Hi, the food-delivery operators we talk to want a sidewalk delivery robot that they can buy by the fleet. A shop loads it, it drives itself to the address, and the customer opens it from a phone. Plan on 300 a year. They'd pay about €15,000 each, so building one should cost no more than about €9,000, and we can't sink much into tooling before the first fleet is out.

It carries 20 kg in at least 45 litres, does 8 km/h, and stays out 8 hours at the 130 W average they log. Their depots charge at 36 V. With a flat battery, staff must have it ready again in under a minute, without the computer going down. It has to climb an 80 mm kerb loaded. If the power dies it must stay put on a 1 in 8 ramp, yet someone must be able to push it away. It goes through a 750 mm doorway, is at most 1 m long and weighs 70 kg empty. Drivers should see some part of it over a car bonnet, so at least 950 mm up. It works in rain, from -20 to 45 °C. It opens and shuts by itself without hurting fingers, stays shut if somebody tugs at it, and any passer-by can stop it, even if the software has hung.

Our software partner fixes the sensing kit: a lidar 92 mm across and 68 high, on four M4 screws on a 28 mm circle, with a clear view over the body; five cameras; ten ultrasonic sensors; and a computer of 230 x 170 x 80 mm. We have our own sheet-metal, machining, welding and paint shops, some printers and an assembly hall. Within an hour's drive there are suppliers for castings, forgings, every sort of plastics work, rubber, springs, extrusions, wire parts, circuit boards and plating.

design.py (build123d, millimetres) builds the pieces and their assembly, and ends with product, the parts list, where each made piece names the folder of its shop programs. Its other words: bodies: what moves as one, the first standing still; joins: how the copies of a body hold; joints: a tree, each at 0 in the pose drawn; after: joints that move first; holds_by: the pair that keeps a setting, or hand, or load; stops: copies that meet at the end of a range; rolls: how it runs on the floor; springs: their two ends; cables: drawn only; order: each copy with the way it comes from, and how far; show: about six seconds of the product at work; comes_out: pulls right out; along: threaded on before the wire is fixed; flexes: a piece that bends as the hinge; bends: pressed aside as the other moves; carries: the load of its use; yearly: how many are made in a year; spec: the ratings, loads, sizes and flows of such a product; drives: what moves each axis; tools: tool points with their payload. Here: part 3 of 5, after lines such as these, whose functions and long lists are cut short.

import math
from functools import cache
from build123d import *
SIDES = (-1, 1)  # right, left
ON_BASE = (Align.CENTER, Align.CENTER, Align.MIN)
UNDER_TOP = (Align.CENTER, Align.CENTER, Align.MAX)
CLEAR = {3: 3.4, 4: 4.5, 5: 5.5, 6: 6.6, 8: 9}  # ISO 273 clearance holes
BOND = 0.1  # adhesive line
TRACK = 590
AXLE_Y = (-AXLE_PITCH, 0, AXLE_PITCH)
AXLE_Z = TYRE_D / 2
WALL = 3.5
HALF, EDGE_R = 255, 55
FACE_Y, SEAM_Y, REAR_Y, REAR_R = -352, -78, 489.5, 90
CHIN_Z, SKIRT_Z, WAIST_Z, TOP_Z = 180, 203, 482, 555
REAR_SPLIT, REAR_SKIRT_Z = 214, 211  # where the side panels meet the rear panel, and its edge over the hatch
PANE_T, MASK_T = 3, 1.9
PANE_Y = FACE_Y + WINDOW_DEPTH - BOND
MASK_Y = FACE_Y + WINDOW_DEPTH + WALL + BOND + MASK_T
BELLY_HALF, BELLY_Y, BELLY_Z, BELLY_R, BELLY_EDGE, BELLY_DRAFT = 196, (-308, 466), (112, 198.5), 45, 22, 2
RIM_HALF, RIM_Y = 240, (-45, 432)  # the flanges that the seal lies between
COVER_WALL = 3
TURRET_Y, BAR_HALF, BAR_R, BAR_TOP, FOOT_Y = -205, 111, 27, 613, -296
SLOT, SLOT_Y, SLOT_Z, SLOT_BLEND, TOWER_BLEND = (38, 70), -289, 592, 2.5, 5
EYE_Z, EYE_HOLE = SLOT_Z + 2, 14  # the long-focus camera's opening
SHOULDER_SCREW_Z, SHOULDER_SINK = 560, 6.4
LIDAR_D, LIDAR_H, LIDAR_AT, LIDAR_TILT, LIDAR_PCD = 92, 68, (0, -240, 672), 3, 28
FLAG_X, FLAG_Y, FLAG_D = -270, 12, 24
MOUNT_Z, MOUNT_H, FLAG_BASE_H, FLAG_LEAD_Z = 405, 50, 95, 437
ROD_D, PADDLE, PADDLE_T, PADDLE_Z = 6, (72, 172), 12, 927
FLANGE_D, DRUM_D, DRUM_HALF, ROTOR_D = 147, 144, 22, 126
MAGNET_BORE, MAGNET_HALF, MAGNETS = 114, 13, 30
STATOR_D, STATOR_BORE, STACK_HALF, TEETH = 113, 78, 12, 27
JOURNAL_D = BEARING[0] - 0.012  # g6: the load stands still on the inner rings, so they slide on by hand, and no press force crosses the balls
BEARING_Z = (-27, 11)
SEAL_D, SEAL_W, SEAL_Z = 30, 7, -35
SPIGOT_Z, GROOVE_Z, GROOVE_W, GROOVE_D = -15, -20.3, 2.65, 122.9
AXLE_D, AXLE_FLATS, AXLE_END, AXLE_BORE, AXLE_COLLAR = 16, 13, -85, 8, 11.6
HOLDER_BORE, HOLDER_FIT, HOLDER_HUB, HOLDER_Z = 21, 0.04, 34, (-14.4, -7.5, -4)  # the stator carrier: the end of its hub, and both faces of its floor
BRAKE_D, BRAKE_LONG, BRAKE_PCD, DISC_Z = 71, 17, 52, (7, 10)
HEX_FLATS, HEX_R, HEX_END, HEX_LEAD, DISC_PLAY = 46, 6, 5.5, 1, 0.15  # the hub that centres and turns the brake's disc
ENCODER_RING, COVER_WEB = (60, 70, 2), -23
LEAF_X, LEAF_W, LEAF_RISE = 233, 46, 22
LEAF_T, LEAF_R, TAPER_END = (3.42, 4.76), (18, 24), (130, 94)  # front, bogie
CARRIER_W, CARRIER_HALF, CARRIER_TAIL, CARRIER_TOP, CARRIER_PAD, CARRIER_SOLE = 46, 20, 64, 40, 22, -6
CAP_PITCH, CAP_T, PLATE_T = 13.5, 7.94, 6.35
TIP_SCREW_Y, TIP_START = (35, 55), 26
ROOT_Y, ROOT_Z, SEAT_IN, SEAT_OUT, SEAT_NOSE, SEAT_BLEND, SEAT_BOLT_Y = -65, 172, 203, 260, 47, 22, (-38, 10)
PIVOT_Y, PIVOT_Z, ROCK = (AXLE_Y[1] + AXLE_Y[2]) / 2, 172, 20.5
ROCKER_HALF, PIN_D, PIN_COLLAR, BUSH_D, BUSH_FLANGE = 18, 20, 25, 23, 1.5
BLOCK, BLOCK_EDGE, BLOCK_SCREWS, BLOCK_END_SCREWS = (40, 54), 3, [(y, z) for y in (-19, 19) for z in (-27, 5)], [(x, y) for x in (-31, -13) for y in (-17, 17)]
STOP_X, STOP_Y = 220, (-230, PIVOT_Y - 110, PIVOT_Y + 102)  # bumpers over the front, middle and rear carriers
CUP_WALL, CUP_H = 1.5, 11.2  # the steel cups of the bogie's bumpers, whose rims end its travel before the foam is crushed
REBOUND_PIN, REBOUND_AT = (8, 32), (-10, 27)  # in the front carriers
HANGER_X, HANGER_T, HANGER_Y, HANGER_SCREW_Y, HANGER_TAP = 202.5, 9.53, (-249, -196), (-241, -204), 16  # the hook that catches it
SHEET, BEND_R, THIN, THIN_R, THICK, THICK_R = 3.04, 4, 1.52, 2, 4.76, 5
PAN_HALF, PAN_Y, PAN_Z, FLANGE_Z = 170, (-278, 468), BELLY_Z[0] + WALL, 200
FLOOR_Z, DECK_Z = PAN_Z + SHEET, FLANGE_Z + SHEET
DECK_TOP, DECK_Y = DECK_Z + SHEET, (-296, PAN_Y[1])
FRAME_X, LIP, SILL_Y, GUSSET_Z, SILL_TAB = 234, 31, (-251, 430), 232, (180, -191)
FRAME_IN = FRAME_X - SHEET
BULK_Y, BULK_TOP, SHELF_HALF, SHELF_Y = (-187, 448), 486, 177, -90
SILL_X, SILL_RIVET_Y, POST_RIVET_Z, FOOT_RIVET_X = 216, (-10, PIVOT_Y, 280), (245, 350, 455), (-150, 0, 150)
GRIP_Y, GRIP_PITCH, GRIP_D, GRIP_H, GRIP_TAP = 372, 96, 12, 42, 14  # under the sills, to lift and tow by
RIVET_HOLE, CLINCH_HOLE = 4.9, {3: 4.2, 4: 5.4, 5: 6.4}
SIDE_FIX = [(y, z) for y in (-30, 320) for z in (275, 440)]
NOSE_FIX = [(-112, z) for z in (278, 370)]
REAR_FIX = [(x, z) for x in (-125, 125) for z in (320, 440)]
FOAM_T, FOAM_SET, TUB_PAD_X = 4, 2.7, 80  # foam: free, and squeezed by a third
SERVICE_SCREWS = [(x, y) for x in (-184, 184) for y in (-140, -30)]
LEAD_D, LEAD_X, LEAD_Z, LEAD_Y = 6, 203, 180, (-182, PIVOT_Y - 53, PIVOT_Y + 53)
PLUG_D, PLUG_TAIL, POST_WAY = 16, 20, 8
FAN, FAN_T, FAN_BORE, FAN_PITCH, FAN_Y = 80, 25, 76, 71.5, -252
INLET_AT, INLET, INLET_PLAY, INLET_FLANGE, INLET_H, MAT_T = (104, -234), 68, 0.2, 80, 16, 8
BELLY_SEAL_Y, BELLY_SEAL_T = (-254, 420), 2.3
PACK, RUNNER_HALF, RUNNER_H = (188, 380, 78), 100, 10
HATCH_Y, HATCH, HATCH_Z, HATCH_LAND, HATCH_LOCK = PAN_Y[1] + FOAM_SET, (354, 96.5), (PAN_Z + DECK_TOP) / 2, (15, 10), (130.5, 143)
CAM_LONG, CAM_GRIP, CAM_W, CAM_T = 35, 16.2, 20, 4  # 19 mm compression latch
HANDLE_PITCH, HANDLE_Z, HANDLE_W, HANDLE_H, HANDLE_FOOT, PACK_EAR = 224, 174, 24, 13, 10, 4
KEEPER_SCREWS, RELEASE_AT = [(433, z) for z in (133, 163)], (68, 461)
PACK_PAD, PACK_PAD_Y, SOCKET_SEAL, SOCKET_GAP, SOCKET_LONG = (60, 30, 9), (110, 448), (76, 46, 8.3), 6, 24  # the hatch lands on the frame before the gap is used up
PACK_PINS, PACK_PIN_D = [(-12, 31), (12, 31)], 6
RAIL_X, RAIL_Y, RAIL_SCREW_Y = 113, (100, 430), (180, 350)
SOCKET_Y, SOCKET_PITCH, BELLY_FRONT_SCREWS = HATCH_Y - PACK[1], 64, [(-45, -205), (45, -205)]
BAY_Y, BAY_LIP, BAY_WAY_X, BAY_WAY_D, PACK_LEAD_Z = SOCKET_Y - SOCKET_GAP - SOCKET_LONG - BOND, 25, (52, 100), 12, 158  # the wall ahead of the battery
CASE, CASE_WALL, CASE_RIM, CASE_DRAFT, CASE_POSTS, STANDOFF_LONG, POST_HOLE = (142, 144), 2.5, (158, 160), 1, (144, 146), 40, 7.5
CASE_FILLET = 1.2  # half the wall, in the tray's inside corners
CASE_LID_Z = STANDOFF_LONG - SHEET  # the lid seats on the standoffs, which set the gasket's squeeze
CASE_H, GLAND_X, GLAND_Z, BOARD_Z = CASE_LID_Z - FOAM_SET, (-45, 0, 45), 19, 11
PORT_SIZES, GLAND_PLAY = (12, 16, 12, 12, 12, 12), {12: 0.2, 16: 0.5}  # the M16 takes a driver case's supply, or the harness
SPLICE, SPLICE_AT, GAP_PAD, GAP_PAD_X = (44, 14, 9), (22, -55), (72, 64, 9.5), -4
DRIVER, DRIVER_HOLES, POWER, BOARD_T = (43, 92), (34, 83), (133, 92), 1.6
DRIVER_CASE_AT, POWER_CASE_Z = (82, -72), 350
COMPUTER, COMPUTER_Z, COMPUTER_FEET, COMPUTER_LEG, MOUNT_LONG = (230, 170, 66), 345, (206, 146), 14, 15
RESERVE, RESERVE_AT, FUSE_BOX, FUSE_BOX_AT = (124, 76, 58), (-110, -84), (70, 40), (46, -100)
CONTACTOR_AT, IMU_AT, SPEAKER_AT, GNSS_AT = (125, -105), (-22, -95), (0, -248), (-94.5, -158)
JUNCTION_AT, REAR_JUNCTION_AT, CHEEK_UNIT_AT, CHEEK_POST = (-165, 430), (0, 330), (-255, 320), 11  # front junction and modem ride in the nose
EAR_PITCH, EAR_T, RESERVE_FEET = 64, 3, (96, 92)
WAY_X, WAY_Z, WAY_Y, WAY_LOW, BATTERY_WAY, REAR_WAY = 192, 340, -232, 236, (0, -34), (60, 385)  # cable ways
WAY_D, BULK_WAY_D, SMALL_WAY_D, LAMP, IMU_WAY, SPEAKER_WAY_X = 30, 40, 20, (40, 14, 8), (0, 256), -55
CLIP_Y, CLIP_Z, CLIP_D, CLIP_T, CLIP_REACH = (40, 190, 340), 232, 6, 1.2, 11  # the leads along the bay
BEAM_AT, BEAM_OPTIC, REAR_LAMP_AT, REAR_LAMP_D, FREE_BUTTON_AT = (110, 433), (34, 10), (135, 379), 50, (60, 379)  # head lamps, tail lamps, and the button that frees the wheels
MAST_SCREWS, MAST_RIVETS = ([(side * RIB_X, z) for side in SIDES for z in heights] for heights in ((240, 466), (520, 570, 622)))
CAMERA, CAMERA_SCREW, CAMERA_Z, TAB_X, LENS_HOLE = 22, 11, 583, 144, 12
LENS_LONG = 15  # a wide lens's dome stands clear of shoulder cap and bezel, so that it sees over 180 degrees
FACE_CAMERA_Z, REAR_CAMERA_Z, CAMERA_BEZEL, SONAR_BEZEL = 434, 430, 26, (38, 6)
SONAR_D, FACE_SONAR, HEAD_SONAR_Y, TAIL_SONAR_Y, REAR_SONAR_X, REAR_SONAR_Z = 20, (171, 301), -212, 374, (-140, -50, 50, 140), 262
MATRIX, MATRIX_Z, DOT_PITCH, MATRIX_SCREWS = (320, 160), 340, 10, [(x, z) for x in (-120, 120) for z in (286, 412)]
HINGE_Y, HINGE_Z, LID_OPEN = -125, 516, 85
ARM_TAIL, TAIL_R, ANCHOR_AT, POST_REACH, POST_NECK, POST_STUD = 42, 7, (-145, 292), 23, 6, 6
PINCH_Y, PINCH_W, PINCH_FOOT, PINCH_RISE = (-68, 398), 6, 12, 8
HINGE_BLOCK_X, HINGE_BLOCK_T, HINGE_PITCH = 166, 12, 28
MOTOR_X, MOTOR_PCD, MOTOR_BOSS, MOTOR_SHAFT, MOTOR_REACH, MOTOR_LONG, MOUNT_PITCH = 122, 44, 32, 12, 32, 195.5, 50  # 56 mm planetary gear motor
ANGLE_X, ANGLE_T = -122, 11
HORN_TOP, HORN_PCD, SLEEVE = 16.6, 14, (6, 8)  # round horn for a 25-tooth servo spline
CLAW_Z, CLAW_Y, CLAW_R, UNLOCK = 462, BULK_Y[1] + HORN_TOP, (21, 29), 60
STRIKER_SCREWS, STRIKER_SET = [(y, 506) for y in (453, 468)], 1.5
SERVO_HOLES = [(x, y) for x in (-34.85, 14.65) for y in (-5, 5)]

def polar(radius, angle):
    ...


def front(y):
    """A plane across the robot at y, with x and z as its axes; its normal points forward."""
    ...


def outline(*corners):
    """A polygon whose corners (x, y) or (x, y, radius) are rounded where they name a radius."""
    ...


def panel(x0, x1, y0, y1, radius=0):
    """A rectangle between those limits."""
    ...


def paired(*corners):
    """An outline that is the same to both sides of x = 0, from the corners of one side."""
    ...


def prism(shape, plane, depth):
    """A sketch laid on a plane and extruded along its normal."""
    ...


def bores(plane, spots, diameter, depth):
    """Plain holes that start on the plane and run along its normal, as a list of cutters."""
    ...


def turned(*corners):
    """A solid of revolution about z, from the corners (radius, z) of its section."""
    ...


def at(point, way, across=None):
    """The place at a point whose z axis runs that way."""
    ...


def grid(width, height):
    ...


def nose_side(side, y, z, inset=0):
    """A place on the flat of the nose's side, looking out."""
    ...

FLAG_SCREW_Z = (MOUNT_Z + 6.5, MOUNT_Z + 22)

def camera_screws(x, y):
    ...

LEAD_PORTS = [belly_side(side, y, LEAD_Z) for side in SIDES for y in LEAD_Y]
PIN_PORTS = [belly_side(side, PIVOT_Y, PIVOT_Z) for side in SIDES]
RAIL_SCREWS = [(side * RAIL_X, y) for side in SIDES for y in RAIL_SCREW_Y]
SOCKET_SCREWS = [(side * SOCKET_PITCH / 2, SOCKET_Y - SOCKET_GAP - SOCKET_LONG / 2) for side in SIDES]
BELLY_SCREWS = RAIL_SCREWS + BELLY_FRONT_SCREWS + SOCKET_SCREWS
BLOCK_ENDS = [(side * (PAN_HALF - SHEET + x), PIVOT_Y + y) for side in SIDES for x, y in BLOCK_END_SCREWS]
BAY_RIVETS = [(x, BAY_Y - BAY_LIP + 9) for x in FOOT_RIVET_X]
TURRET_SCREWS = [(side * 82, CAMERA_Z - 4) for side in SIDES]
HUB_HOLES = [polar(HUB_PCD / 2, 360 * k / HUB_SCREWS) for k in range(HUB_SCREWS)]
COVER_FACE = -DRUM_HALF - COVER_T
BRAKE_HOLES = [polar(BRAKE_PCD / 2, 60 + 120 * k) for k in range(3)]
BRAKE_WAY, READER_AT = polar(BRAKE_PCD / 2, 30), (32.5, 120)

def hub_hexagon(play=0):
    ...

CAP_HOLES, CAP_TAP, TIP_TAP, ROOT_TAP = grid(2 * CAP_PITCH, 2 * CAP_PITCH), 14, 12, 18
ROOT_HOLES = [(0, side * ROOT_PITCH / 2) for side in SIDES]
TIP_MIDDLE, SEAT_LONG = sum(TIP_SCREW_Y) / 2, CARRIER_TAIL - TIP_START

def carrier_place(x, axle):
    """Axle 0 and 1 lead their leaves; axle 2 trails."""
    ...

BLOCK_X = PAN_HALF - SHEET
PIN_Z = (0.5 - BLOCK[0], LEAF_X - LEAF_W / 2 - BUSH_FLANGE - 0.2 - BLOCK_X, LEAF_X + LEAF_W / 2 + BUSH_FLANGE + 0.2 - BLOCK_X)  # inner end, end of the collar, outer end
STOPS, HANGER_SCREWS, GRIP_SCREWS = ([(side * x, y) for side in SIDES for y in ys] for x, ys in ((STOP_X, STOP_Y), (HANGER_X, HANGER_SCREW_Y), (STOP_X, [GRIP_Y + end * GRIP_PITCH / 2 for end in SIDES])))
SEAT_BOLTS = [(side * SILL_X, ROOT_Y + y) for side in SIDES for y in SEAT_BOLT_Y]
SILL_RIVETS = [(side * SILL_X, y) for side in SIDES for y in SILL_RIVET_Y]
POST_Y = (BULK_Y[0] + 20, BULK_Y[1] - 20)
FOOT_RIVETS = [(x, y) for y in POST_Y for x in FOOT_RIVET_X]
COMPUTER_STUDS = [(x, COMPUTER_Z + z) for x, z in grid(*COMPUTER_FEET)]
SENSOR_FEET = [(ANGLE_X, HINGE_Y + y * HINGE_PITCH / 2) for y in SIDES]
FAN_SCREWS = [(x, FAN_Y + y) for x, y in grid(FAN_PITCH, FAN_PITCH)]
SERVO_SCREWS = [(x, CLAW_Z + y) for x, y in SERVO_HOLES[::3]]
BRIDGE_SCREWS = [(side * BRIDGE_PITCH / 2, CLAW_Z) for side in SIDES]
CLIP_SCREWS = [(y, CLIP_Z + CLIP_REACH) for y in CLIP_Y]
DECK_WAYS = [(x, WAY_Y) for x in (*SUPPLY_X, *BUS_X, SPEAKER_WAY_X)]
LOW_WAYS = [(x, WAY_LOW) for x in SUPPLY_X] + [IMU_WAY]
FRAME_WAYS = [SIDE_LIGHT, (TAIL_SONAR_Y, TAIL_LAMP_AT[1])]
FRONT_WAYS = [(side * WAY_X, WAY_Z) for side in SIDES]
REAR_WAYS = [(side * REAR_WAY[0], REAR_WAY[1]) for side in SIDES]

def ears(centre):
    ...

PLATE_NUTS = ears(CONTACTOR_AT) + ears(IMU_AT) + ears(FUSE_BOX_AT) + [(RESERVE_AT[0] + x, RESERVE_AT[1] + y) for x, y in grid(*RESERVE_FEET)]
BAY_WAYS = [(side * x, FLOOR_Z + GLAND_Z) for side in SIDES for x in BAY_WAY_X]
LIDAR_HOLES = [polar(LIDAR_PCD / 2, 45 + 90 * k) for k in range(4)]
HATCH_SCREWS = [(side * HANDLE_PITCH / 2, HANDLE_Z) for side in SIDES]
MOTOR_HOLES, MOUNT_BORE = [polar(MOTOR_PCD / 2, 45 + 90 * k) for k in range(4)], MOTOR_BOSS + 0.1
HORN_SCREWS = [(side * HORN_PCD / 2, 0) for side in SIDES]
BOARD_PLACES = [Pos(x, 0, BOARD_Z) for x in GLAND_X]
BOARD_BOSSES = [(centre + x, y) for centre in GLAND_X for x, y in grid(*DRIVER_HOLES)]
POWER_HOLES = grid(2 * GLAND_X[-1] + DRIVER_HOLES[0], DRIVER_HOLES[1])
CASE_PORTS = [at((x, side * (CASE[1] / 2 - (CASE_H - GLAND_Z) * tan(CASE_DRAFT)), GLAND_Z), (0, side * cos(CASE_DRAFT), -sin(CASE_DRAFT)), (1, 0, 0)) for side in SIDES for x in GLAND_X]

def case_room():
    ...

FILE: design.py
@cache
def case_moulding():
    """The tray as it leaves the mould."""
    with BuildPart() as tray:
        with BuildSketch(Plane.XY.offset(CASE_H)):
            RectangleRounded(*CASE, 14)
        extrude(amount=-CASE_H, taper=CASE_DRAFT)
        fillet(tray.edges().group_by(Axis.Z)[0], 3.5)
        add(prism(case_cover_shape(POST_HOLE), Plane.XY.offset(CASE_H), -CASE_WALL))
        fillet(tray.edges(Select.NEW).group_by(Axis.Z)[0], CASE_FILLET)
        add(case_room(), mode=Mode.SUBTRACT)
        with Locations(*[(x, y, 2) for x, y in BOARD_BOSSES]):
            Cone(3.2, 3, BOARD_Z - 2, align=ON_BASE)
        fillet(tray.edges(Select.NEW).filter_by(GeomType.CIRCLE), CASE_FILLET / 2)
        with Locations(*[(x, y, CASE_WALL) for x, y in BOARD_BOSSES]):
            Cone(1.1, 1.2, BOARD_Z - CASE_WALL, align=ON_BASE, mode=Mode.SUBTRACT)
    return tray.part


@cache
def case_cover_shape(hole):
    with BuildSketch() as shape:
        RectangleRounded(*CASE_RIM, 7)
        with Locations(*grid(*CASE_POSTS)):
            Circle(hole / 2, mode=Mode.SUBTRACT)
    return shape.sketch


def make_board_case():
    with BuildPart() as tray:
        add(case_moulding())
        for port, size in zip(CASE_PORTS, PORT_SIZES):
            with Locations(port):
                Cylinder((size + GLAND_PLAY[size]) / 2, 8, mode=Mode.SUBTRACT)  # M12 and M16 glands
    return tray.part


def make_case_lid():
    with BuildPart() as lid:
        extrude(case_cover_shape(CLEAR[4]), amount=SHEET)
    return lid.part


def make_case_gasket():
    with BuildPart() as gasket:
        with BuildSketch():
            add(case_cover_shape(POST_HOLE))
            RectangleRounded(CASE[0] - 2 * CASE_WALL, CASE[1] - 2 * CASE_WALL, 14 - CASE_WALL, mode=Mode.SUBTRACT)
        extrude(amount=FOAM_T)
    return gasket.part


def bare_board(size, holes):
    with BuildPart() as board:
        with BuildSketch():
            Rectangle(*size)
            with Locations(*holes):
                Circle(1.6, mode=Mode.SUBTRACT)
        extrude(amount=BOARD_T)
    return board.part


def make_driver_board():
    return bare_board(DRIVER, grid(*DRIVER_HOLES))


def make_power_board():
    return bare_board(POWER, POWER_HOLES)


# ---------------------------------------------------------------- Bought parts

BUTTON_HEAD = {3: (5.7, 1.65, 2), 4: (7.6, 2.2, 2.5), 5: (9.5, 2.75, 3), 6: (10.5, 3.3, 4), 8: (14, 4.4, 5)}  # ISO 7380: diameter, height, key


@cache
def make_button_screw(size, length):
    head, high, key = BUTTON_HEAD[size]
    with BuildPart() as screw:
        add(turned((0, -length), (size / 2 - 0.4, -length), (size / 2, 0.4 - length), (size / 2, 0), (head / 2, 0), (head / 2, 0.2 * high), (0.42 * head, 0.65 * high), (0.26 * head, high), (0, high)))
        with BuildSketch(Plane.XY.offset(high)):
            RegularPolygon(key / 2, 6, major_radius=False)
        extrude(amount=-0.6 * high, mode=Mode.SUBTRACT)
    return screw.part


def make_set_screw():  # ISO 4026 M6x8
    with BuildPart() as screw:
        Cylinder(3, 8, align=UNDER_TOP)
        with BuildSketch():
            RegularPolygon(1.5, 6, major_radius=False)
        extrude(amount=-3, mode=Mode.SUBTRACT)
    return screw.part


def make_board_screw():  # 2.9 x 9.5
    return turned((0, -9.5), (0.3, -9.5), (1.45, -7.2), (1.45, 0), (2.8, 0), (2.8, 1.4), (1.9, 2.4), (0, 2.4))


@cache
def make_ring(bore, outside, width):
    """A washer, a bearing's ring or a spacer, standing on z = 0."""
    return turned((bore / 2, 0), (outside / 2, 0), (outside / 2, width), (bore / 2, width))


@cache
def make_nut(size, flats, high):
    with BuildPart() as nut:
        with BuildSketch():
            RegularPolygon(flats / 2, 6, major_radius=False)
            Circle(size / 2, mode=Mode.SUBTRACT)
        extrude(amount=high)
    return nut.part


@cache
def make_clinch_nut(size):
    body, high = {3: (6.3, 1.5), 4: (7.9, 2), 5: (8.7, 2)}[size]
    return turned((size / 2, -0.9), (CLINCH_HOLE[size] / 2, -0.9), (CLINCH_HOLE[size] / 2, 0), (body / 2, 0), (body / 2, high), (size / 2, high))

@cache
def make_blind_rivet(grip):
    return turned((1.45, 2), (2.6, 1.9), (5, 0.7), (5, 0), (2.4, 0), (2.4, -grip), (3.5, -grip), (3.5, -grip - 2), (2.4, -grip - 4), (0, -grip - 4), (0, -grip), (1.45, -grip))


@cache
def make_bush(bore, outside, length, flange, thick):
    return turned((bore / 2 + 0.03, thick), (flange / 2, thick), (flange / 2, 0), (outside / 2, 0), (outside / 2, thick + 0.8 - length), (outside / 2 - 0.4, thick - length), (bore / 2 + 0.03, thick - length))


@cache
def make_grommet(hole, bore, wall):
    lip = hole / 2 + 2
    barb = hole / 2 + hole / 15
    return turned((bore / 2, 2), (lip, 2, 1), (lip, 0), (hole / 2, 0), (hole / 2, -wall), (barb, -wall), (hole / 2 - 0.5, -wall - 2), (bore / 2, -wall - 2))


def make_gland(size, flats, bore, high):
    with BuildPart() as gland:
        add(turned((bore / 2, -8), (size / 2, -8), (size / 2, 7), (flats / 2, 7), (flats / 2, high, 3), (bore / 2, high)))
        with BuildSketch():
            RegularPolygon(flats / 2, 6, major_radius=False)
            Circle(bore / 2, mode=Mode.SUBTRACT)
        extrude(amount=5)
    return gland.part


SOCKET_NOSE, SOCKET_TAIL, PLUG_REACH = 14, 14, LEAD_X - PAN_HALF


def make_motor_socket():
    """From inside through the pan's wall, whose outer face lies on z = 0."""
    return turned((0, -SHEET - SOCKET_TAIL), (7, -SHEET - SOCKET_TAIL), (7, -SHEET - 3), (10, -SHEET - 3), (10, -SHEET), (PLUG_D / 2, -SHEET), (PLUG_D / 2, SOCKET_NOSE), (6.5, SOCKET_NOSE), (6.5, 2), (0, 2))


def make_motor_plug():
    """It is pushed into its socket through the belly's grommet, and its lead leaves downward."""
    with BuildPart() as plug:
        add(turned((0, 2), (6, 2), (6.5, 2.5), (6.5, SOCKET_NOSE), (PLUG_D / 2, SOCKET_NOSE), (PLUG_D / 2, PLUG_REACH + 5, 2), (0, PLUG_REACH + 5)))
        add(bores(Plane.XZ, [(0, PLUG_REACH)], 9, PLUG_TAIL))
    return plug.part


def make_vent():
    with BuildPart() as vent:
        add(turned((0, -8), (6, -8), (6, 0), (7.4, 0), (7.4, 7, 1.5), (0, 7)))
        with BuildSketch():
            RegularPolygon(7.5, 6, major_radius=False)
        extrude(amount=3)
    return vent.part


@cache
def make_bump_stop(across, high, stud):
    return turned((0, stud), (3, stud), (3, 0), (across / 2, 0), (across / 2, -high, 1.5), (0, -high))


def make_bumper_cup(across):
    """Its back lies on z = 0, with the stud above."""
    inner, outer = across / 2, across / 2 + CUP_WALL
    return turned((0, STOP_STUD), (3, STOP_STUD), (3, 0), (outer, 0, 2), (outer, -CUP_H, 0.5), (inner, -CUP_H, 0.5), (inner, -CUP_WALL), (0, -CUP_WALL))


def make_bumper(across, high):
    """The foam in that cup."""
    return turned((0, -CUP_WALL), (across / 2, -CUP_WALL), (across / 2, -high, 1.5), (0, -high))


def make_buffer(across, high):
    return turned((0, 0), (across / 2, 0), (across / 2 - 1, high, 1), (0, high))


def make_pack_pad():
    """Ramped at both ends."""
    wide, long, high = PACK_PAD
    with BuildPart() as pad:
        add(prism(paired((long / 2, 0), (long / 2, high - 4), (long / 2 - 8, high)), Plane.YZ.offset(-wide / 2), wide))
    return pad.part


def make_rubber_mount():
    return turned((0, -10), (2, -10), (2, 0), (7.5, 0), (7.5, MOUNT_LONG), (2, MOUNT_LONG), (2, MOUNT_LONG + 10), (0, MOUNT_LONG + 10))


@cache
def make_bonded_post(length, size=5):
    """A tapped collar on a perforated foot, which is bonded to a panel in a jig that takes the panel by its trimmed edges."""
    depth = min(12, length - 2)
    with BuildPart() as post:
        add(turned((size / 2, 0), (5.5, 0), (5.5, length - 1.2), (15, length - 1.2), (15, length), (0, length), (0, depth), (size / 2, depth)))
        add(bores(Plane.XY.offset(length - 2), [polar(10.5, 60 * k) for k in range(6)], 5, 3), mode=Mode.SUBTRACT)
    return post.part


STUD_SHOULDER = MASK_Y - MASK_T - PANE_Y - BOND


def make_face_stud():
    """An M4 stud on a foot, which is bonded behind the pane; the mask bears on its shoulder."""
    return turned((0, 0), (9, 0), (9, 1), (4.5, 1), (4.5, STUD_SHOULDER), (2, STUD_SHOULDER), (2, STUD_SHOULDER + 10), (0, STUD_SHOULDER + 10))


def make_stator():
    """Laminations with a coil on each tooth."""
    with BuildPart() as stator:
        with BuildSketch():
            Circle(STATOR_D / 2)
            Circle(STATOR_D / 2 - 2.5, mode=Mode.SUBTRACT)
            with PolarLocations(STATOR_D / 2 - 1, TEETH, start_angle=180 / TEETH):
                Rectangle(6, 2, mode=Mode.SUBTRACT)
            with PolarLocations(45, TEETH):
                Rectangle(20, 5)
            Circle(STATOR_BORE / 2 + 4)
            Circle(STATOR_BORE / 2, mode=Mode.SUBTRACT)
        extrude(amount=STACK_HALF, both=True)
        with BuildSketch(Plane.YZ.offset(STATOR_BORE / 2 + 4.5)) as coil:
            SlotOverall(2 * STACK_HALF + 10, 9.6, rotation=90)
        winding = extrude(coil.sketch, amount=10, mode=Mode.PRIVATE)
        with PolarLocations(0, TEETH):
            add(winding)
    return stator.part


def make_magnet_ring():
    with BuildPart() as ring:
        with BuildSketch():
            Circle(ROTOR_D / 2 - 0.03)
            Circle(MAGNET_BORE / 2, mode=Mode.SUBTRACT)
            with PolarLocations(MAGNET_BORE / 2 + 1, MAGNETS):
                Rectangle(4, 1, mode=Mode.SUBTRACT)
        extrude(amount=MAGNET_HALF, both=True)
    return ring.part


def make_brake():
    """Coil, armature and end plate."""
    start, radius, (near, far) = HOLDER_Z[2], BRAKE_D / 2, DISC_Z
    with BuildPart() as brake:
        add(turned((13, start), (radius, start), (radius, start + BRAKE_LONG), (27.8, start + BRAKE_LONG), (27.8, far), (radius - 2.5, far), (radius - 2.5, near), (26.5, near), (26.5, HEX_END - 0.7), (13, HEX_END - 0.7)))
        add(bores(Plane.XY.offset(start), BRAKE_HOLES, 4, 8), mode=Mode.SUBTRACT)
    return brake.part


def make_brake_disc():
    """It floats on the rim's hexagon."""
    with BuildPart() as disc:
        with BuildSketch(Plane.XY.offset(DISC_Z[0] + 0.05)):
            Circle(BRAKE_D / 2 - 3)
            add(hub_hexagon(DISC_PLAY), mode=Mode.SUBTRACT)
        extrude(amount=DISC_Z[1] - DISC_Z[0] - 0.1)
    return disc.part


def make_shaft_seal():
    shaft, rim = JOURNAL_D / 2, SEAL_D / 2
    return turned((shaft + 1, 0), (rim, 0), (rim, SEAL_W), (rim - 1.5, SEAL_W), (rim - 1.5, 1.5), (shaft + 2.5, 1.5), (shaft + 2.5, 6), (shaft + 0.8, 6), (shaft, 4.8), (shaft + 1, 2))


def make_o_ring():
    with BuildPart() as ring:
        Torus(123 / 2 + 1, 1)
    return ring.part


@cache
def make_block(length, width, high, radius=2):
    """A plain unit that stands on z = 0."""
    with BuildPart() as unit:
        with BuildSketch():
            RectangleRounded(length, width, radius)
        extrude(amount=high)
    return unit.part


@cache
def make_eared_unit(width, high, radius=4):
    """A sealed unit on a foot with two holes along y."""
    with BuildPart() as unit:
        with BuildSketch():
            RectangleRounded(20, EAR_PITCH + 12, 5)
            with Locations(*ears((0, 0))):
                Circle(CLEAR[4] / 2, mode=Mode.SUBTRACT)
        extrude(amount=EAR_T)
        add(make_block(width, EAR_PITCH - 16, high, radius))
    return unit.part


def make_contactor():
    with BuildPart() as contactor:
        add(make_eared_unit(44, 50, 20))
        add(bores(Plane.XY.offset(50), [(-11, 0), (11, 0)], 10, 10))
    return contactor.part


def make_computer():
    """On four feet, with upright fins."""
    with BuildPart() as computer:
        with Locations((0, 0, COMPUTER_LEG)):
            add(make_block(*COMPUTER, 8))
        add(bores(Plane.XY, grid(*COMPUTER_FEET), 16, COMPUTER_LEG))
        with Locations((0, 0, COMPUTER_LEG + COMPUTER[2])):
            with GridLocations(14, 0, 15, 1):
                Box(10, COMPUTER[1], 18, align=UNDER_TOP, mode=Mode.SUBTRACT)
        add(bores(Plane.XY, grid(*COMPUTER_FEET), 4, 12), mode=Mode.SUBTRACT)
    return computer.part


def make_fan():
    with BuildPart() as fan:
        add(make_block(FAN, FAN, FAN_T, 4))
        add(bores(Plane.XY, [(0, 0)], FAN_BORE, FAN_T) + bores(Plane.XY, grid(FAN_PITCH, FAN_PITCH), CLEAR[4], FAN_T), mode=Mode.SUBTRACT)
        Cylinder(17.5, FAN_T - 2, align=ON_BASE)
        with PolarLocations(27, 4, start_angle=45):
            Box(26, 3, 3, align=ON_BASE)
        with Locations((0, 0, 13)):
            with PolarLocations(25, 7):
                Box(22, 16, 1.2, rotation=(50, 0, 0))
    return fan.part


def make_angle_sensor():
    """It stands on the shelf and reads a magnet in the end of the hinge pin."""
    with BuildPart() as sensor:
        add(prism(paired((HINGE_PITCH / 2 + 6, 0), (HINGE_PITCH / 2 + 6, HINGE_Z - BULK_TOP + 12, 12)), Plane.YZ.offset(-ANGLE_T / 2), ANGLE_T))
        add(bores(Plane.XY, [(0, y - HINGE_Y) for _, y in SENSOR_FEET], 5, 11), mode=Mode.SUBTRACT)
    return sensor.part


def make_reserve_pack():
    with BuildPart() as pack:
        with BuildSketch():
            RectangleRounded(RESERVE[0], RESERVE_FEET[1] + 14, 5)
            with Locations(*grid(*RESERVE_FEET)):
                Circle(CLEAR[4] / 2, mode=Mode.SUBTRACT)
        extrude(amount=EAR_T)
        add(make_block(*RESERVE, 5))
    return pack.part


def make_main_pack():
    """About the middle of its front lower edge, with a runner at each side."""
    with BuildPart() as pack:
        add(prism(paired((RUNNER_HALF, 0, 1), (RUNNER_HALF, RUNNER_H, 1), (PACK[0] / 2, RUNNER_H), (PACK[0] / 2, PACK[2], 6)), Plane.XZ, PACK_EAR - PACK[1]))
        add(prism(paired((RUNNER_HALF - 3, 0), (RUNNER_HALF, 12), (RUNNER_HALF, PACK[1])), Plane.XY, PACK[2]), mode=Mode.INTERSECT)  # lead-in
        add(prism(panel(-22.5, 22.5, 19.5, 42.5, 4), Plane.XZ, -16), mode=Mode.SUBTRACT)
        add(bores(front(28), PACK_PINS, PACK_PIN_D, 28), mode=Mode.SUBTRACT)
        add(prism(outline((0, PACK[2] - 3), (0, PACK[2]), (8, PACK[2])), Plane.YZ.offset(-RUNNER_HALF), 2 * RUNNER_HALF), mode=Mode.SUBTRACT)
        add(prism(panel(-HANDLE_PITCH / 2 - 10, HANDLE_PITCH / 2 + 10, HANDLE_Z - FLOOR_Z - 15, HANDLE_Z - FLOOR_Z + 15, 4), front(PACK[1]), PACK_EAR))  # rear flange
        add(bores(front(PACK[1]), [(x, z - FLOOR_Z) for x, z in HATCH_SCREWS], CLEAR[6], PACK_EAR), mode=Mode.SUBTRACT)
    return pack.part


def make_pack_socket():
    with BuildPart() as socket:
        add(prism(panel(-42, 42, -SOCKET_LONG - SOCKET_GAP, -SOCKET_GAP, 3), Plane.XY, 56))
        add(prism(panel(-22, 22, 20, 42, 4), front(-SOCKET_GAP), -11 - SOCKET_GAP))
        chamfer(socket.edges().group_by(Axis.Y)[-1], 1.5)
        add(bores(front(23), PACK_PINS, PACK_PIN_D, 14))  # the two power contacts
        add(bores(Plane.XY, [(x, y - SOCKET_Y) for x, y in SOCKET_SCREWS], 5, 12), mode=Mode.SUBTRACT)
    return socket.part


def make_socket_seal():
    """Round the socket's nose."""
    with BuildPart() as seal:
        add(make_block(*SOCKET_SEAL, 6))
        add(make_block(44, 22, SOCKET_SEAL[2], 4), mode=Mode.SUBTRACT)
    return seal.part


def make_handle():
    """A strap that lies within the rear panel's overhang and bows out when it is pulled; its two tapped feet stand on z = 0."""
    end = (HANDLE_PITCH - HANDLE_W) / 2 + 4
    with BuildPart() as handle:
        with BuildSketch(Plane.XZ):
            with BuildLine():
                for rise in (0, 3):
                    ThreePointArc((-end, 3 + rise), (0, HANDLE_H - 3 + rise), (end, 3 + rise))
                for side in SIDES:
                    Line((side * end, 3), (side * end, 6))
            make_face()
        extrude(amount=HANDLE_W / 2 - 2, both=True)
        with Locations(*[(x, 0) for x, _ in HATCH_SCREWS]):
            add(make_block(HANDLE_W, HANDLE_W, HANDLE_FOOT, 5))
            Cylinder(3, HANDLE_FOOT - 1, align=ON_BASE, mode=Mode.SUBTRACT)
    return handle.part


GRIP_FEET = [(side * GRIP_PITCH / 2, 0) for side in SIDES]


def make_grip():
    """A bow of round bar, tapped at both feet, which stand on z = 0."""
    half, high = GRIP_PITCH / 2, GRIP_H - GRIP_D / 2
    with BuildPart() as grip:
        with BuildLine(Plane.XZ) as bow:
            FilletPolyline((-half, 0), (-half, high), (half, high), (half, 0), radius=14)
        with BuildSketch():
            with Locations((-half, 0)):
                Circle(GRIP_D / 2)
        sweep(path=bow.line)
        add(bores(Plane.XY, GRIP_FEET, 6, GRIP_TAP), mode=Mode.SUBTRACT)
    return grip.part


def make_louvre():
    """Its flange lies under z = 0, and its slats overlap and open rearward, away from the spray."""
    with BuildPart() as louvre:
        with Locations((0, 0, -2.5)):
            add(make_block(INLET_FLANGE, INLET_FLANGE, 2.5, 10))
            add(make_block(INLET, INLET, INLET_H + 2.5, 7))
            add(make_block(INLET - 4, INLET - 4, INLET_H + 2.5, 5), mode=Mode.SUBTRACT)
        with Locations((0, 0, 2.5)):
            with GridLocations(0, 8, 1, 7):
                Box(INLET - 3, 12, 1.2, rotation=(-45, 0, 0))
    return louvre.part


def make_pinch_strip():
    """Its foot is stuck inside the panel's edge, on x = 0 below z = 0; its soft bulb stands above that edge, and the lid's edge shuts beside it."""
    section = outline((0, -PINCH_FOOT), (PINCH_W, -PINCH_FOOT, 1), (PINCH_W, PINCH_RISE, 2), (1.5, PINCH_RISE, 2), (1.5, 1), (0, 0))
    with BuildPart() as edge:
        with BuildSketch(Plane.XZ):
            add(section)
        extrude(amount=(PINCH_Y[1] - PINCH_Y[0]) / 2, both=True)
    return edge.part


def make_rear_strip():
    """The same edge, bent round the rear panel as far as that goes."""
    low, high, end, skin = WAIST_Z - PINCH_FOOT, PINCH_FOOT + PINCH_RISE, REAR_SPLIT - 3, WALL + BOND
    inside = lambda inset: paired((HALF - inset, REAR_Y - REAR_R - 20), (HALF - inset, REAR_Y - inset, REAR_R - inset))
    with BuildPart() as edge:
        add(prism(inside(skin), Plane.XY.offset(low), PINCH_FOOT))
        add(prism(inside(skin + 1.5), Plane.XY.offset(WAIST_Z), PINCH_RISE))
        add(prism(inside(skin + PINCH_W), Plane.XY.offset(low), high), mode=Mode.SUBTRACT)
        add(prism(panel(-end, end, REAR_Y - REAR_R, REAR_Y), Plane.XY.offset(low), high), mode=Mode.INTERSECT)
    return edge.part


def make_spring_post():
    """Its shoulder lies on z = 0."""
    neck, head = POST_NECK / 2, POST_REACH + 1.5
    with BuildPart() as post:
        add(turned((0, -POST_STUD), (2.5, -POST_STUD), (2.5, 0), (neck, 0), (neck, head), (4.5, head), (4.5, head + 2), (0, head + 2)))
        with BuildSketch():
            RegularPolygon(5, 6, major_radius=False)
        extrude(amount=POST_REACH - 1.5)
    return post.part


def make_head_lamp():
    """The face that is stuck behind the mask lies on z = 0, and its optic looks to +z."""
    with BuildPart() as lamp:
        with Locations((0, 0, -LAMP[2])):
            add(make_block(BEAM_OPTIC[0] + 14, BEAM_OPTIC[1] + 10, LAMP[2]))
        add(make_block(*BEAM_OPTIC, 5))
    return lamp.part


def make_tail_lamp():
    body = SONAR_D / 2 - 0.05
    return turned((0, -17), (body, -17), (body, 0), (REAR_LAMP_D / 2, 0), (REAR_LAMP_D / 2, 4, 2), (0, 4))


def make_speaker():
    return turned((20, 0), (26, 0), (26, 3), (16, 15), (16, 28), (0, 28), (0, 8), (6, 8))


def make_lidar():
    radius = LIDAR_D / 2
    with BuildPart() as lidar:
        add(turned((0, 0), (radius, 0), (radius, LIDAR_H - 3), (0, LIDAR_H - 3)))
        add(bores(Plane.XY, LIDAR_HOLES, 4, 8), mode=Mode.SUBTRACT)
    return lidar.part


def make_lidar_cap():
    radius = LIDAR_D / 2
    return turned((0, LIDAR_H - 3), (radius, LIDAR_H - 3), (radius, LIDAR_H, 2), (0, LIDAR_H))


def make_wide_camera():
    """The face of its flange lies on z = 0 and its lens points to +z."""
    with BuildPart() as camera:
        with BuildSketch():
            RectangleRounded(2 * CAMERA_SCREW + 6, 14, 3)
        extrude(amount=-6)
        with BuildSketch(Plane.XY.offset(-6)):
            RectangleRounded(CAMERA, CAMERA, 2)
        extrude(amount=6 - CAMERA)
        add(turned((0, 0), (LENS_HOLE / 2 - 0.2, 0), (LENS_HOLE / 2 - 0.2, LENS_LONG, 2.5), (0, LENS_LONG)))
        add(bores(Plane.XY.offset(-6), camera_screws(0, 0), 3, 6), mode=Mode.SUBTRACT)
    return camera.part


LONG_CAMERA = BULK_Y[0] - THICK - SLOT_Y - COVER_WALL - 1


def make_long_camera():
    """Its back lies on z = 0."""
    with BuildPart() as camera:
        add(make_block(30, 30, 34, 3))
        add(turned((0, 34), (12, 34), (12, LONG_CAMERA, 2), (0, LONG_CAMERA)))
        add(bores(Plane.XY, camera_screws(0, 0), 3, 6), mode=Mode.SUBTRACT)
    return camera.part


@cache
def make_sonar(bezel=25, high=2.5):
    body = SONAR_D / 2 - 0.05
    return turned((0, -17), (body, -17), (body, 0), (bezel / 2, 0), (bezel / 2, 0.8), (10, high), (7.5, high), (7.5, high - 0.5), (0, high - 0.5))


def make_camera_bezel():
    lens = LENS_HOLE / 2 - 0.2
    lip = lens - 0.2  # it grips the lens's barrel
    return turned((lip, 0), (CAMERA_BEZEL / 2, 0), (CAMERA_BEZEL / 2, 0.6), (lens + 2.5, 2), (lens + 1, 2), (lip, 0.6))


EYE_DOTS = [(side * DOT_PITCH * (k + 3.5), DOT_PITCH * row - 15) for side in SIDES for row, count in enumerate((2, 5, 7, 6, 5, 4, 3, 2)) for k in range(count)]


def make_matrix():
    """Its face lies on z = 0 and looks to +z."""
    with BuildPart() as matrix:
        with BuildSketch():
            Rectangle(*MATRIX)
        extrude(amount=-14)
        add(bores(Plane.XY.offset(-8), [(x, z - MATRIX_Z) for x, z in MATRIX_SCREWS], 3, 8), mode=Mode.SUBTRACT)
    return matrix.part


def make_eye():
    with BuildPart() as eye:
        with BuildSketch():
            with Locations(*[spot for spot in EYE_DOTS if spot[0] > 0]):
                Circle(4.1)
                Rectangle(DOT_PITCH, 0.6)
                Rectangle(0.6, DOT_PITCH)
        extrude(amount=1, both=True)
    return eye.part


def make_stop_button():
    return turned((0, -30), (7.5, -30), (7.5, -14), (8, -14), (8, 0), (10, 0), (10, 1.5), (8, 1.5), (8, 3.5, 1.5), (0, 3.5))


def make_flag_base():
    with BuildPart() as base:
        add(turned((1.5, -10), (4, -10), (4, 0), (7, 0), (10.5, 28, 60), (6.5, 62, 100), (4.2, FLAG_BASE_H), (ROD_D / 2 + 0.05, FLAG_BASE_H), (ROD_D / 2 + 0.05, FLAG_BASE_H - 30), (1.5, FLAG_BASE_H - 30)))
    return base.part


def make_flag_lamp():
    return turned((0, 0), (1.9, 0), (1.9, 1), (1.5, 1), (1.5, 5.2, 1.4), (0, 5.2))


ROD_Z = (MOUNT_Z + MOUNT_H + FLAG_BASE_H - 30, PADDLE_Z + 32)
SEAL_FREE = 10


def make_lid_seal():
    """A hollow bulb, joined to a ring; the lid presses it down by 2."""
    shape = lambda inset: panel(3 + inset - RIM_HALF, RIM_HALF - 3 - inset, RIM_Y[0] + 4 + inset, RIM_Y[1] - 5 - inset, 50 - inset)
    with BuildPart() as seal:
        with BuildSketch():
            add(shape(0))
            add(shape(8), mode=Mode.SUBTRACT)
        extrude(amount=SEAL_FREE)
        fillet(seal.edges().group_by(Axis.Z)[-1], 3.5)
    return seal.part


def make_lid_motor():
    """Brake, encoder, motor and gearbox, whose face lies on z = 0."""
    bore, boss = MOTOR_SHAFT / 2 + 0.1, MOTOR_BOSS / 2
    with BuildPart() as motor:
        add(turned((0, -MOTOR_LONG), (23.4, -MOTOR_LONG), (23.4, -153.5), (26, -153.5), (26, -61.5), (28, -61.5), (28, 0), (boss, 0), (boss, 4), (bore, 4), (bore, -10), (0, -10)))
        add(bores(Plane.XY.offset(-10), MOTOR_HOLES, 5, 10), mode=Mode.SUBTRACT)
    return motor.part


def make_lid_motor_shaft():
    with BuildPart() as shaft:
        with Locations((0, 0, MOTOR_REACH)):
            Cylinder(MOTOR_SHAFT / 2 - 0.01, MOTOR_REACH + 9.9, align=UNDER_TOP)
        add(prism(panel(-7, 7, MOTOR_SHAFT / 2 - 1, 7), Plane.XY.offset(MOTOR_REACH), -25), mode=Mode.SUBTRACT)
    return shaft.part


def make_servo():
    """The underside of its ears lies on z = 0."""
    with BuildPart() as servo:
        add(prism(panel(-30.3, 10.1, -10, 10, 1), Plane.XY.offset(-26.7), 36.7))
        add(prism(panel(-37.35, 17.15, -10, 10, 1.6), Plane.XY, 2.5))
        add(bores(Plane.XY.offset(10), [(0, 0)], 13, 1.6))
        add(bores(Plane.XY, SERVO_HOLES, 4.4, 2.5) + bores(Plane.XY.offset(9.6), [(0, 0)], 6.1, 2), mode=Mode.SUBTRACT)
    return servo.part


def make_servo_spline():
    return turned((0, 9.6), (2.95, 9.6), (2.95, 15.4), (1.5, 15.4), (1.5, 10), (0, 10))


def make_servo_horn():
    with BuildPart() as horn:
        add(turned((2.95, 12.1), (4.5, 12.1), (4.5, HORN_TOP - 3), (10, HORN_TOP - 3), (10, HORN_TOP), (1.6, HORN_TOP), (1.6, 15.4), (2.95, 15.4)))
        add(bores(Plane.XY.offset(HORN_TOP - 3), HORN_SCREWS, 3, 3), mode=Mode.SUBTRACT)
    return horn.part


def make_cable_clip():
    """Drawn shut: the cable runs along y above x = 0, and the screw stands toward +x."""
    loop = CLIP_D / 2 + CLIP_T
    with BuildPart() as clip:
        with BuildSketch(Plane.XZ):
            add(panel(0, CLIP_REACH + 5, 0, 2 * CLIP_T + 0.2))
            with Locations((0, loop)):
                Circle(loop)
                Circle(CLIP_D / 2, mode=Mode.SUBTRACT)
        extrude(amount=5, both=True)
        add(bores(Plane.XY, [(CLIP_REACH, 0)], 4.4, loop), mode=Mode.SUBTRACT)
    return clip.part


def make_lock_barrel():
    with BuildPart() as barrel:
        Cylinder(9.5, 16, align=UNDER_TOP)
        Box(19, 16, 32, mode=Mode.INTERSECT)
        Cylinder(11.5, 2.5, align=ON_BASE)
        chamfer(barrel.edges().group_by(Axis.Z)[-1], 1)
        Cylinder(6.55, 48, mode=Mode.SUBTRACT)
    return barrel.part


def make_lock_plug():
    with BuildPart() as plug:
        with Locations((0, 0, 2.5)):
            Cylinder(6.5, CAM_GRIP + 2.5, align=UNDER_TOP)
            Box(2.3, 7.8, 33, mode=Mode.SUBTRACT)
    return plug.part


def make_lock_cam():
    """With the screw that holds it on the plug."""
    half = CAM_W / 2
    with BuildPart() as cam:
        add(prism(outline((-half, -half, half - 0.1), (CAM_LONG, -half, 3), (CAM_LONG, half, 3), (-half, half, half - 0.1)), Plane.XY.offset(-CAM_GRIP), -CAM_T))
        with BuildSketch(Plane.XY.offset(-CAM_GRIP - CAM_T)):
            RegularPolygon(4, 6, major_radius=False)
        extrude(amount=-3.5)
    return cam.part

# ---------------------------------------------------------------- Where each copy stands

UP, DOWN, FORE, AFT, LEFT, RIGHT = (0, 0, 1), (0, 0, -1), (0, -1, 0), (0, 1, 0), (1, 0, 0), (-1, 0, 0)
HOME, OVER = [Location()], Rot(180, 0, 0)
SCREWS = {  # ISO 7380: thread, length
    "Hub screw": (4, 12), "Cap screw": (6, 20), "Tip screw": (6, 20), "Front root screw": (6, 20), "Root screw": (8, 25), "Seat screw": (8, 25), "Pivot screw": (8, 16), "Block screw": (6, 12),
    "Deck screw": (6, 12), "Belly screw": (5, 12), "Socket screw": (5, 16), "Hatch screw": (6, 14), "Service screw": (5, 12), "Reserve screw": (4, 10), "Case screw": (4, 10), "Unit screw": (4, 10),
    "Panel screw": (5, 12), "Brake screw": (4, 10), "Fan screw": (4, 35), "Keeper screw": (4, 10), "Clip screw": (4, 10), "Matrix screw": (3, 8), "Face camera screw": (3, 6), "Rear camera screw": (3, 8), "Camera screw": (3, 10), "Lidar screw": (4, 25),
    "Mast screw": (5, 16), "Turret screw": (4, 16), "Shoulder screw": (3, 10), "Flag screw": (5, 12), "Hinge block screw": (5, 12), "Hinge screw": (6, 12), "Motor screw": (5, 20), "Mount screw": (5, 12),
    "Servo screw": (4, 12), "Horn screw": (3, 6), "Claw screw": (3, 16), "Bridge screw": (4, 8), "Striker screw": (4, 12), "Hanger screw": (6, 25), "Grip screw": (6, 20), "Band screw": (5, 10),
}
WASHER = {4: (4.3, 12, 1), 5: (5.3, 15, 1), 6: (6.4, 18, 1.6), 8: (8.4, 24, 2)}  # ISO 7093
THICK_WASHER = (5.3, 15, 2)  # DIN 7349, over the posts' wide holes


def within(places, *offsets):
    return [place * offset for place in places for offset in offsets]


def raised(places, z):
    return within(places, Pos(0, 0, z))


def level(spots, z, way=UP):
    return [at((x, y, z), way, LEFT) for x, y in spots]


def across(spots, y, way):
    return [at((x, y, z), way, LEFT) for x, z in spots]


def abreast(spots, x, way=1):
    """To both sides, right ones first, looking out (or in, for way -1), with y up."""
    return [at((side * x, y, z), (side * way, 0, 0), (0, side * way, 0)) for side in SIDES for y, z in spots]


def inside_cheeks(spots):
    return [nose_side(side, y, z, WALL + BOND) * OVER for side in SIDES for y, z in spots]


CORNERS = [(side, axle) for side in SIDES for axle in range(3)]
TOWARD_ROOT = (1, 1, -1)
WHEELS = [at((side * TRACK / 2, AXLE_Y[axle], AXLE_Z), (side, 0, 0), (0, *polar(1, 90 - TOWARD_ROOT[axle] * (90 - LEAF_RISE)))) for side, axle in CORNERS]
CARRIERS = [carrier_place(side * LEAF_X, axle) for side, axle in CORNERS]
LEAVES = [Pos(side * LEAF_X, 0, 0) for side in SIDES]
FRONT_ROOTS = within(LEAVES, Pos(0, ROOT_Y - TIP_MIDDLE, ROOT_Z - LEAF_T[0]))
TIPS = [place * Pos(0, 0, CARRIER_PAD - LEAF_T[axle > 0]) for place, (_, axle) in zip(CARRIERS, CORNERS)]
TIP_SPOTS = level([(0, y) for y in TIP_SCREW_Y], -PLATE_T, DOWN)
BOGIE_ROOTS = within(LEAVES, Pos(0, PIVOT_Y, PIVOT_Z - ROCKER_HALF - LEAF_T[1]))
ROCKERS, PIVOTS = abreast([(PIVOT_Y, PIVOT_Z)], LEAF_X), abreast([(PIVOT_Y, PIVOT_Z)], BLOCK_X)
PIN_ENDS = within(PIVOTS, Pos(0, 0, -BLOCK[0]) * OVER, Pos(0, 0, PIN_Z[2]))
SILL_TOP, BULK_REAR, MAST_FRONT = DECK_TOP + SHEET, BULK_Y[0] + SHEET, BULK_Y[0] - THICK
CASES = level([(side * DRIVER_CASE_AT[0], DRIVER_CASE_AT[1]) for side in SIDES], FLOOR_Z) + [at((0, BULK_REAR, POWER_CASE_Z), AFT, UP)]
VENT_PORTS = (2, 0, 2)
SMALL_PORTS, LARGE_PORTS = ([case * port for case in CASES for port, its in zip(CASE_PORTS, PORT_SIZES) if its == size] for size in (12, 16))
GLANDS = [case * port for case, vent in zip(CASES, VENT_PORTS) for k, port in enumerate(CASE_PORTS) if k != vent and PORT_SIZES[k] == 12]
VENTS = [case * CASE_PORTS[vent] for case, vent in zip(CASES, VENT_PORTS)]
CHEEK_UNITS = raised(inside_cheeks([CHEEK_UNIT_AT]), CHEEK_POST)
UNITS = level([CONTACTOR_AT, IMU_AT, FUSE_BOX_AT], SILL_TOP) + CHEEK_UNITS[::-1] + across([JUNCTION_AT], BULK_REAR, AFT) + across([REAR_JUNCTION_AT], BULK_Y[1], AFT)
MOTOR_SOCKETS = abreast([(y, LEAD_Z) for y in LEAD_Y], PAN_HALF)
HINGES = abreast([(HINGE_Y, HINGE_Z)], 0)
LID_MOTOR, SERVO = raised(HINGES[1:], MOTOR_X), across([(0, CLAW_Z)], BULK_Y[1], AFT)
SIDE_POSTS, NOSE_POSTS = abreast(SIDE_FIX, FRAME_X), abreast(NOSE_FIX, FRAME_X)
POST_LONG = (HALF - WALL - BOND - FRAME_X, 16.4, REAR_Y - WALL - BOND - BULK_Y[1])
REAR_POSTS = across(REAR_FIX, BULK_Y[1], AFT)
PANEL_FIXINGS = within(NOSE_POSTS + SIDE_POSTS + REAR_POSTS, Pos(0, 0, -SHEET) * OVER)
CAMERAS = across([(0, FACE_CAMERA_Z)], MASK_Y, FORE) + across([(0, REAR_CAMERA_Z)], REAR_Y - WALL, AFT) + within(abreast([(TURRET_Y, CAMERA_Z)], TAB_X - THICK), Rot(0, 0, 90))
LONG_EYE, MATRIX_PLACE = across([(0, EYE_Z)], MAST_FRONT, FORE), across([(0, MATRIX_Z)], MASK_Y, FORE)
CAMERA_SPOTS = [Pos(x, y) for x, y in camera_screws(0, 0)]
LOCK = [at((HATCH_LOCK[0], HATCH_Y + SHEET, HATCH_LOCK[1]), AFT, LEFT)]
FLAG = [Pos(FLAG_X, FLAG_Y, 0)]
FLAG_FIXINGS = abreast([(FLAG_Y, z) for z in FLAG_SCREW_Z], HALF - WALL, -1)[:2]
CLIPS = [at((side * FRAME_IN, y, CLIP_Z), (-side, 0, 0), UP) for side in SIDES for y in CLIP_Y]
INLETS = level([(side * INLET_AT[0], INLET_AT[1]) for side in SIDES], BELLY_Z[0] - BOND)
STRIKER = [at((SHEET / 2, 0, 0), LEFT, AFT)]
STRIKER_FIXINGS = within(STRIKER, *level(STRIKER_SCREWS, -SHEET, DOWN))
STOP_STUD, FRONT_STOPS, BOGIE_STOPS, TAIL_STOPS = 18, STOPS[::3], STOPS[1::3], STOPS[2::3]

PLACES = {
    **dict.fromkeys(["Rim", "Hub cover", "Tyre", "Magnet ring", "Axle", "Stator carrier", "Stator", "Brake", "Brake disc"], WHEELS),
    **dict.fromkeys(["Bearing inner ring", "Bearing outer ring"], within(WHEELS, *[Pos(0, 0, z) for z in BEARING_Z])),
    "Shaft seal": raised(WHEELS, SEAL_Z),
    "Hub O-ring": raised(WHEELS, GROOVE_Z + GROOVE_W / 2),
    "Encoder ring": raised(WHEELS, COVER_WEB),
    "Encoder reader": within(WHEELS, Rot(0, 0, READER_AT[1]) * Pos(READER_AT[0], 0, HOLDER_Z[1]) * OVER),
    "Brake screw": within(WHEELS, *level(BRAKE_HOLES, HOLDER_Z[1], DOWN)),
    "Hub screw": within(WHEELS, *level(HUB_HOLES, COVER_FACE, DOWN)),
    "Wheel carrier": CARRIERS,

    "Axle cap": raised(CARRIERS, -AXLE_FLATS / 2),
    "Cap screw": within(CARRIERS, *level(CAP_HOLES, -AXLE_FLATS / 2 - CAP_T, DOWN)),
    "Tip plate": TIPS + FRONT_ROOTS,
    "Tip screw": within(TIPS, *TIP_SPOTS),
    "Front root screw": within(FRONT_ROOTS, *TIP_SPOTS),
    **dict.fromkeys(["Front leaf", "Bogie leaf"], LEAVES),
    "Root plate": BOGIE_ROOTS,
    "Root screw": within(BOGIE_ROOTS, *level(ROOT_HOLES, -PLATE_T, DOWN)),
    **{f"{name} spring seat": [Pos(side * LEAF_X, ROOT_Y, ROOT_Z)] for side, name in zip(SIDES, ("Right", "Left"))},
    "Seat screw": level(SEAT_BOLTS, SILL_TOP),
    "Rocker": ROCKERS,
    "Pivot bush": within(ROCKERS, OVER * Pos(0, 0, LEAF_W / 2), Pos(0, 0, LEAF_W / 2)),
    **dict.fromkeys(["Pivot block", "Pivot pin"], PIVOTS),
    "Pivot washer": PIN_ENDS,
    "Pivot screw": raised(PIN_ENDS, WASHER[8][2]),
    "Block screw": within(PIVOTS, *level(BLOCK_SCREWS, SHEET)) + level(BLOCK_ENDS, PAN_Z, DOWN),
    "Deck screw": level(BLOCK_ENDS, DECK_TOP),
    "Front bump stop": level(FRONT_STOPS, FLANGE_Z),
    **dict.fromkeys(["Bogie bump stop", "Bogie cup"], level(BOGIE_STOPS, FLANGE_Z)),
    **dict.fromkeys(["Tail bumper", "Tail cup"], level(TAIL_STOPS, FLANGE_Z)),
    "Bump stop nut": level(STOPS, SILL_TOP),
    "Rebound pin": [carrier_place(side * (HANGER_X - HANGER_T / 2 + 1), 0) * at((0, *REBOUND_AT), (side, 0, 0)) for side in SIDES],
    "Rebound hanger": [Pos(side * HANGER_X, 0, 0) for side in SIDES],
    "Hanger washer": level(HANGER_SCREWS, SILL_TOP),
    "Hanger screw": level(HANGER_SCREWS, SILL_TOP + WASHER[6][2]),
    "Grip": [at((side * STOP_X, GRIP_Y, FLANGE_Z), DOWN, AFT) for side in SIDES],
    "Grip screw": level(GRIP_SCREWS, SILL_TOP),
    **dict.fromkeys(["Pan", "Deck", "Service plate", "Left frame", "Right frame", "Front bulkhead", "Rear bulkhead", "Mast", "Hatch", "Keeper", "Bay wall", "Belly", "Cargo tub"], HOME),
    "Sill rivet": level(SILL_RIVETS, SILL_TOP),
    "Bay rivet": level(BAY_RIVETS, PAN_Z, DOWN) + level(BAY_RIVETS, DECK_TOP),
    "Bay grommet": across(BAY_WAYS, BAY_Y, AFT),
    "Belly seal": level([(side * (BELLY_HALF - WALL / 2), sum(BELLY_SEAL_Y) / 2) for side in SIDES], BELLY_Z[1]),
    "Inlet louvre": INLETS,
    "Inlet mat": raised(INLETS, INLET_H - MAT_T),
    "Frame rivet": level(FOOT_RIVETS, SILL_TOP) + abreast([(y, z) for y in POST_Y for z in POST_RIVET_Z], FRAME_X),
    "Pan nut": level(BELLY_FRONT_SCREWS, FLOOR_Z) + level(SERVICE_SCREWS, FLANGE_Z, DOWN),
    "Rail nut": level(RAIL_SCREWS, FLOOR_Z + THIN),
    "Plate nut": level(PLATE_NUTS, DECK_TOP, DOWN),
    "Service screw": level(SERVICE_SCREWS, SILL_TOP),
    "Deck nut": level(FAN_SCREWS, DECK_Z, DOWN),
    "Bulkhead nut": across(ears(JUNCTION_AT), BULK_Y[0], FORE),
    "Mast nut": across(MAST_SCREWS, BULK_REAR, AFT),
    "Rear nut": across(ears(REAR_JUNCTION_AT) + BRIDGE_SCREWS, BULK_Y[1] - SHEET, FORE),
    "Servo nut": across(SERVO_SCREWS, BULK_Y[1] - SHEET, FORE),
    "Turret nut": across(TURRET_SCREWS, MAST_FRONT, FORE),
    "Shoulder nut": abreast([(TURRET_Y, SHOULDER_SCREW_Z)], TAB_X - THICK, -1),
    "Clip nut": abreast(CLIP_SCREWS, FRAME_X),
    "Cable clip": CLIPS,
    "Clip washer": within(CLIPS, Pos(CLIP_REACH, 0, 2 * CLIP_T + 0.2)),
    "Clip screw": within(CLIPS, Pos(CLIP_REACH, 0, 2 * CLIP_T + 0.2 + WASHER[4][2])),
    "Standoff": within(CASES, *level(grid(*CASE_POSTS), -SHEET)),
    "Belly washer": level(BELLY_SCREWS, BELLY_Z[0], DOWN),
    "Belly screw": level(RAIL_SCREWS + BELLY_FRONT_SCREWS, BELLY_Z[0] - WASHER[5][2], DOWN),
    "Socket screw": level(SOCKET_SCREWS, BELLY_Z[0] - WASHER[5][2], DOWN),
    "Belly grommet": LEAD_PORTS,
    "Pin grommet": PIN_PORTS,
    **dict.fromkeys(["Motor socket", "Motor plug", "Socket nut"], MOTOR_SOCKETS),
    "Deck grommet": level(DECK_WAYS, DECK_TOP),
    "Plate grommet": level([BATTERY_WAY], SILL_TOP),
    "Supply grommet": across(LOW_WAYS, BULK_REAR, AFT),
    "Harness grommet": abreast(FRAME_WAYS, FRAME_X) + across(REAR_WAYS, BULK_Y[1], AFT),
    "Bulkhead grommet": across(FRONT_WAYS, BULK_REAR, AFT),
    "Battery rail": [at((0, sum(RAIL_Y) / 2, FLOOR_Z), UP, (side, 0, 0)) for side in SIDES],
    **dict.fromkeys(["Main pack", "Pack socket"], level([(0, SOCKET_Y)], FLOOR_Z)),
    "Socket seal": across([(0, FLOOR_Z + PACK_PINS[0][1])], SOCKET_Y - SOCKET_GAP, AFT),
    "Hatch gasket": across([(0, HATCH_Z)], HATCH_Y, FORE),
    "Pack pad": level([(0, y) for y in PACK_PAD_Y], DECK_Z, DOWN),
    "Handle": across([(0, HANDLE_Z)], HATCH_Y + SHEET, AFT),
    "Hatch screw": across(HATCH_SCREWS, HATCH_Y - PACK_EAR, FORE),
    "Keeper screw": abreast(KEEPER_SCREWS, PAN_HALF)[2:],
    **dict.fromkeys(["Lock barrel", "Lock plug", "Lock cam"], LOCK),
    "Lock nut": within(LOCK, Pos(0, 0, -SHEET) * OVER),
    "Reserve pack": level([RESERVE_AT], SILL_TOP),
    "Reserve screw": level(PLATE_NUTS[6:], SILL_TOP + EAR_T),
    "Board case": CASES,
    "Case gasket": raised(CASES, CASE_H),
    "Case lid": raised(CASES, CASE_LID_Z),
    "Case screw": within(CASES, *level(grid(*CASE_POSTS), CASE_LID_Z + SHEET)),
    "Gland": GLANDS,
    "Vent": VENTS,
    "Supply gland": LARGE_PORTS,
    "Gland nut": within(SMALL_PORTS, Pos(0, 0, -CASE_WALL) * OVER),
    "Supply gland nut": within(LARGE_PORTS, Pos(0, 0, -CASE_WALL) * OVER),
    "Splice block": within(CASES[:2], Pos(*SPLICE_AT, CASE_WALL)),
    "Gap pad": within(CASES[2:], Pos(GAP_PAD_X, 0, CASE_WALL)),
    "Driver board": within(CASES[:2], *BOARD_PLACES),
    "Power board": raised(CASES[2:], BOARD_Z),
    "Board screw": within(CASES[:2], *level(BOARD_BOSSES, BOARD_Z + BOARD_T)) + within(CASES[2:], *level(POWER_HOLES, BOARD_Z + BOARD_T)),
    "Computer": across([(0, COMPUTER_Z)], BULK_Y[0] - MOUNT_LONG, FORE),
    "Computer mount": across(COMPUTER_STUDS, BULK_Y[0], FORE),
    "Mount nut": across(COMPUTER_STUDS, BULK_REAR, AFT),
    "Contactor": UNITS[:1],
    "Inertial unit": UNITS[1:2],
    "Fuse box": UNITS[2:3],
    "Modem": UNITS[3:4],
    "Harness junction": UNITS[4:],
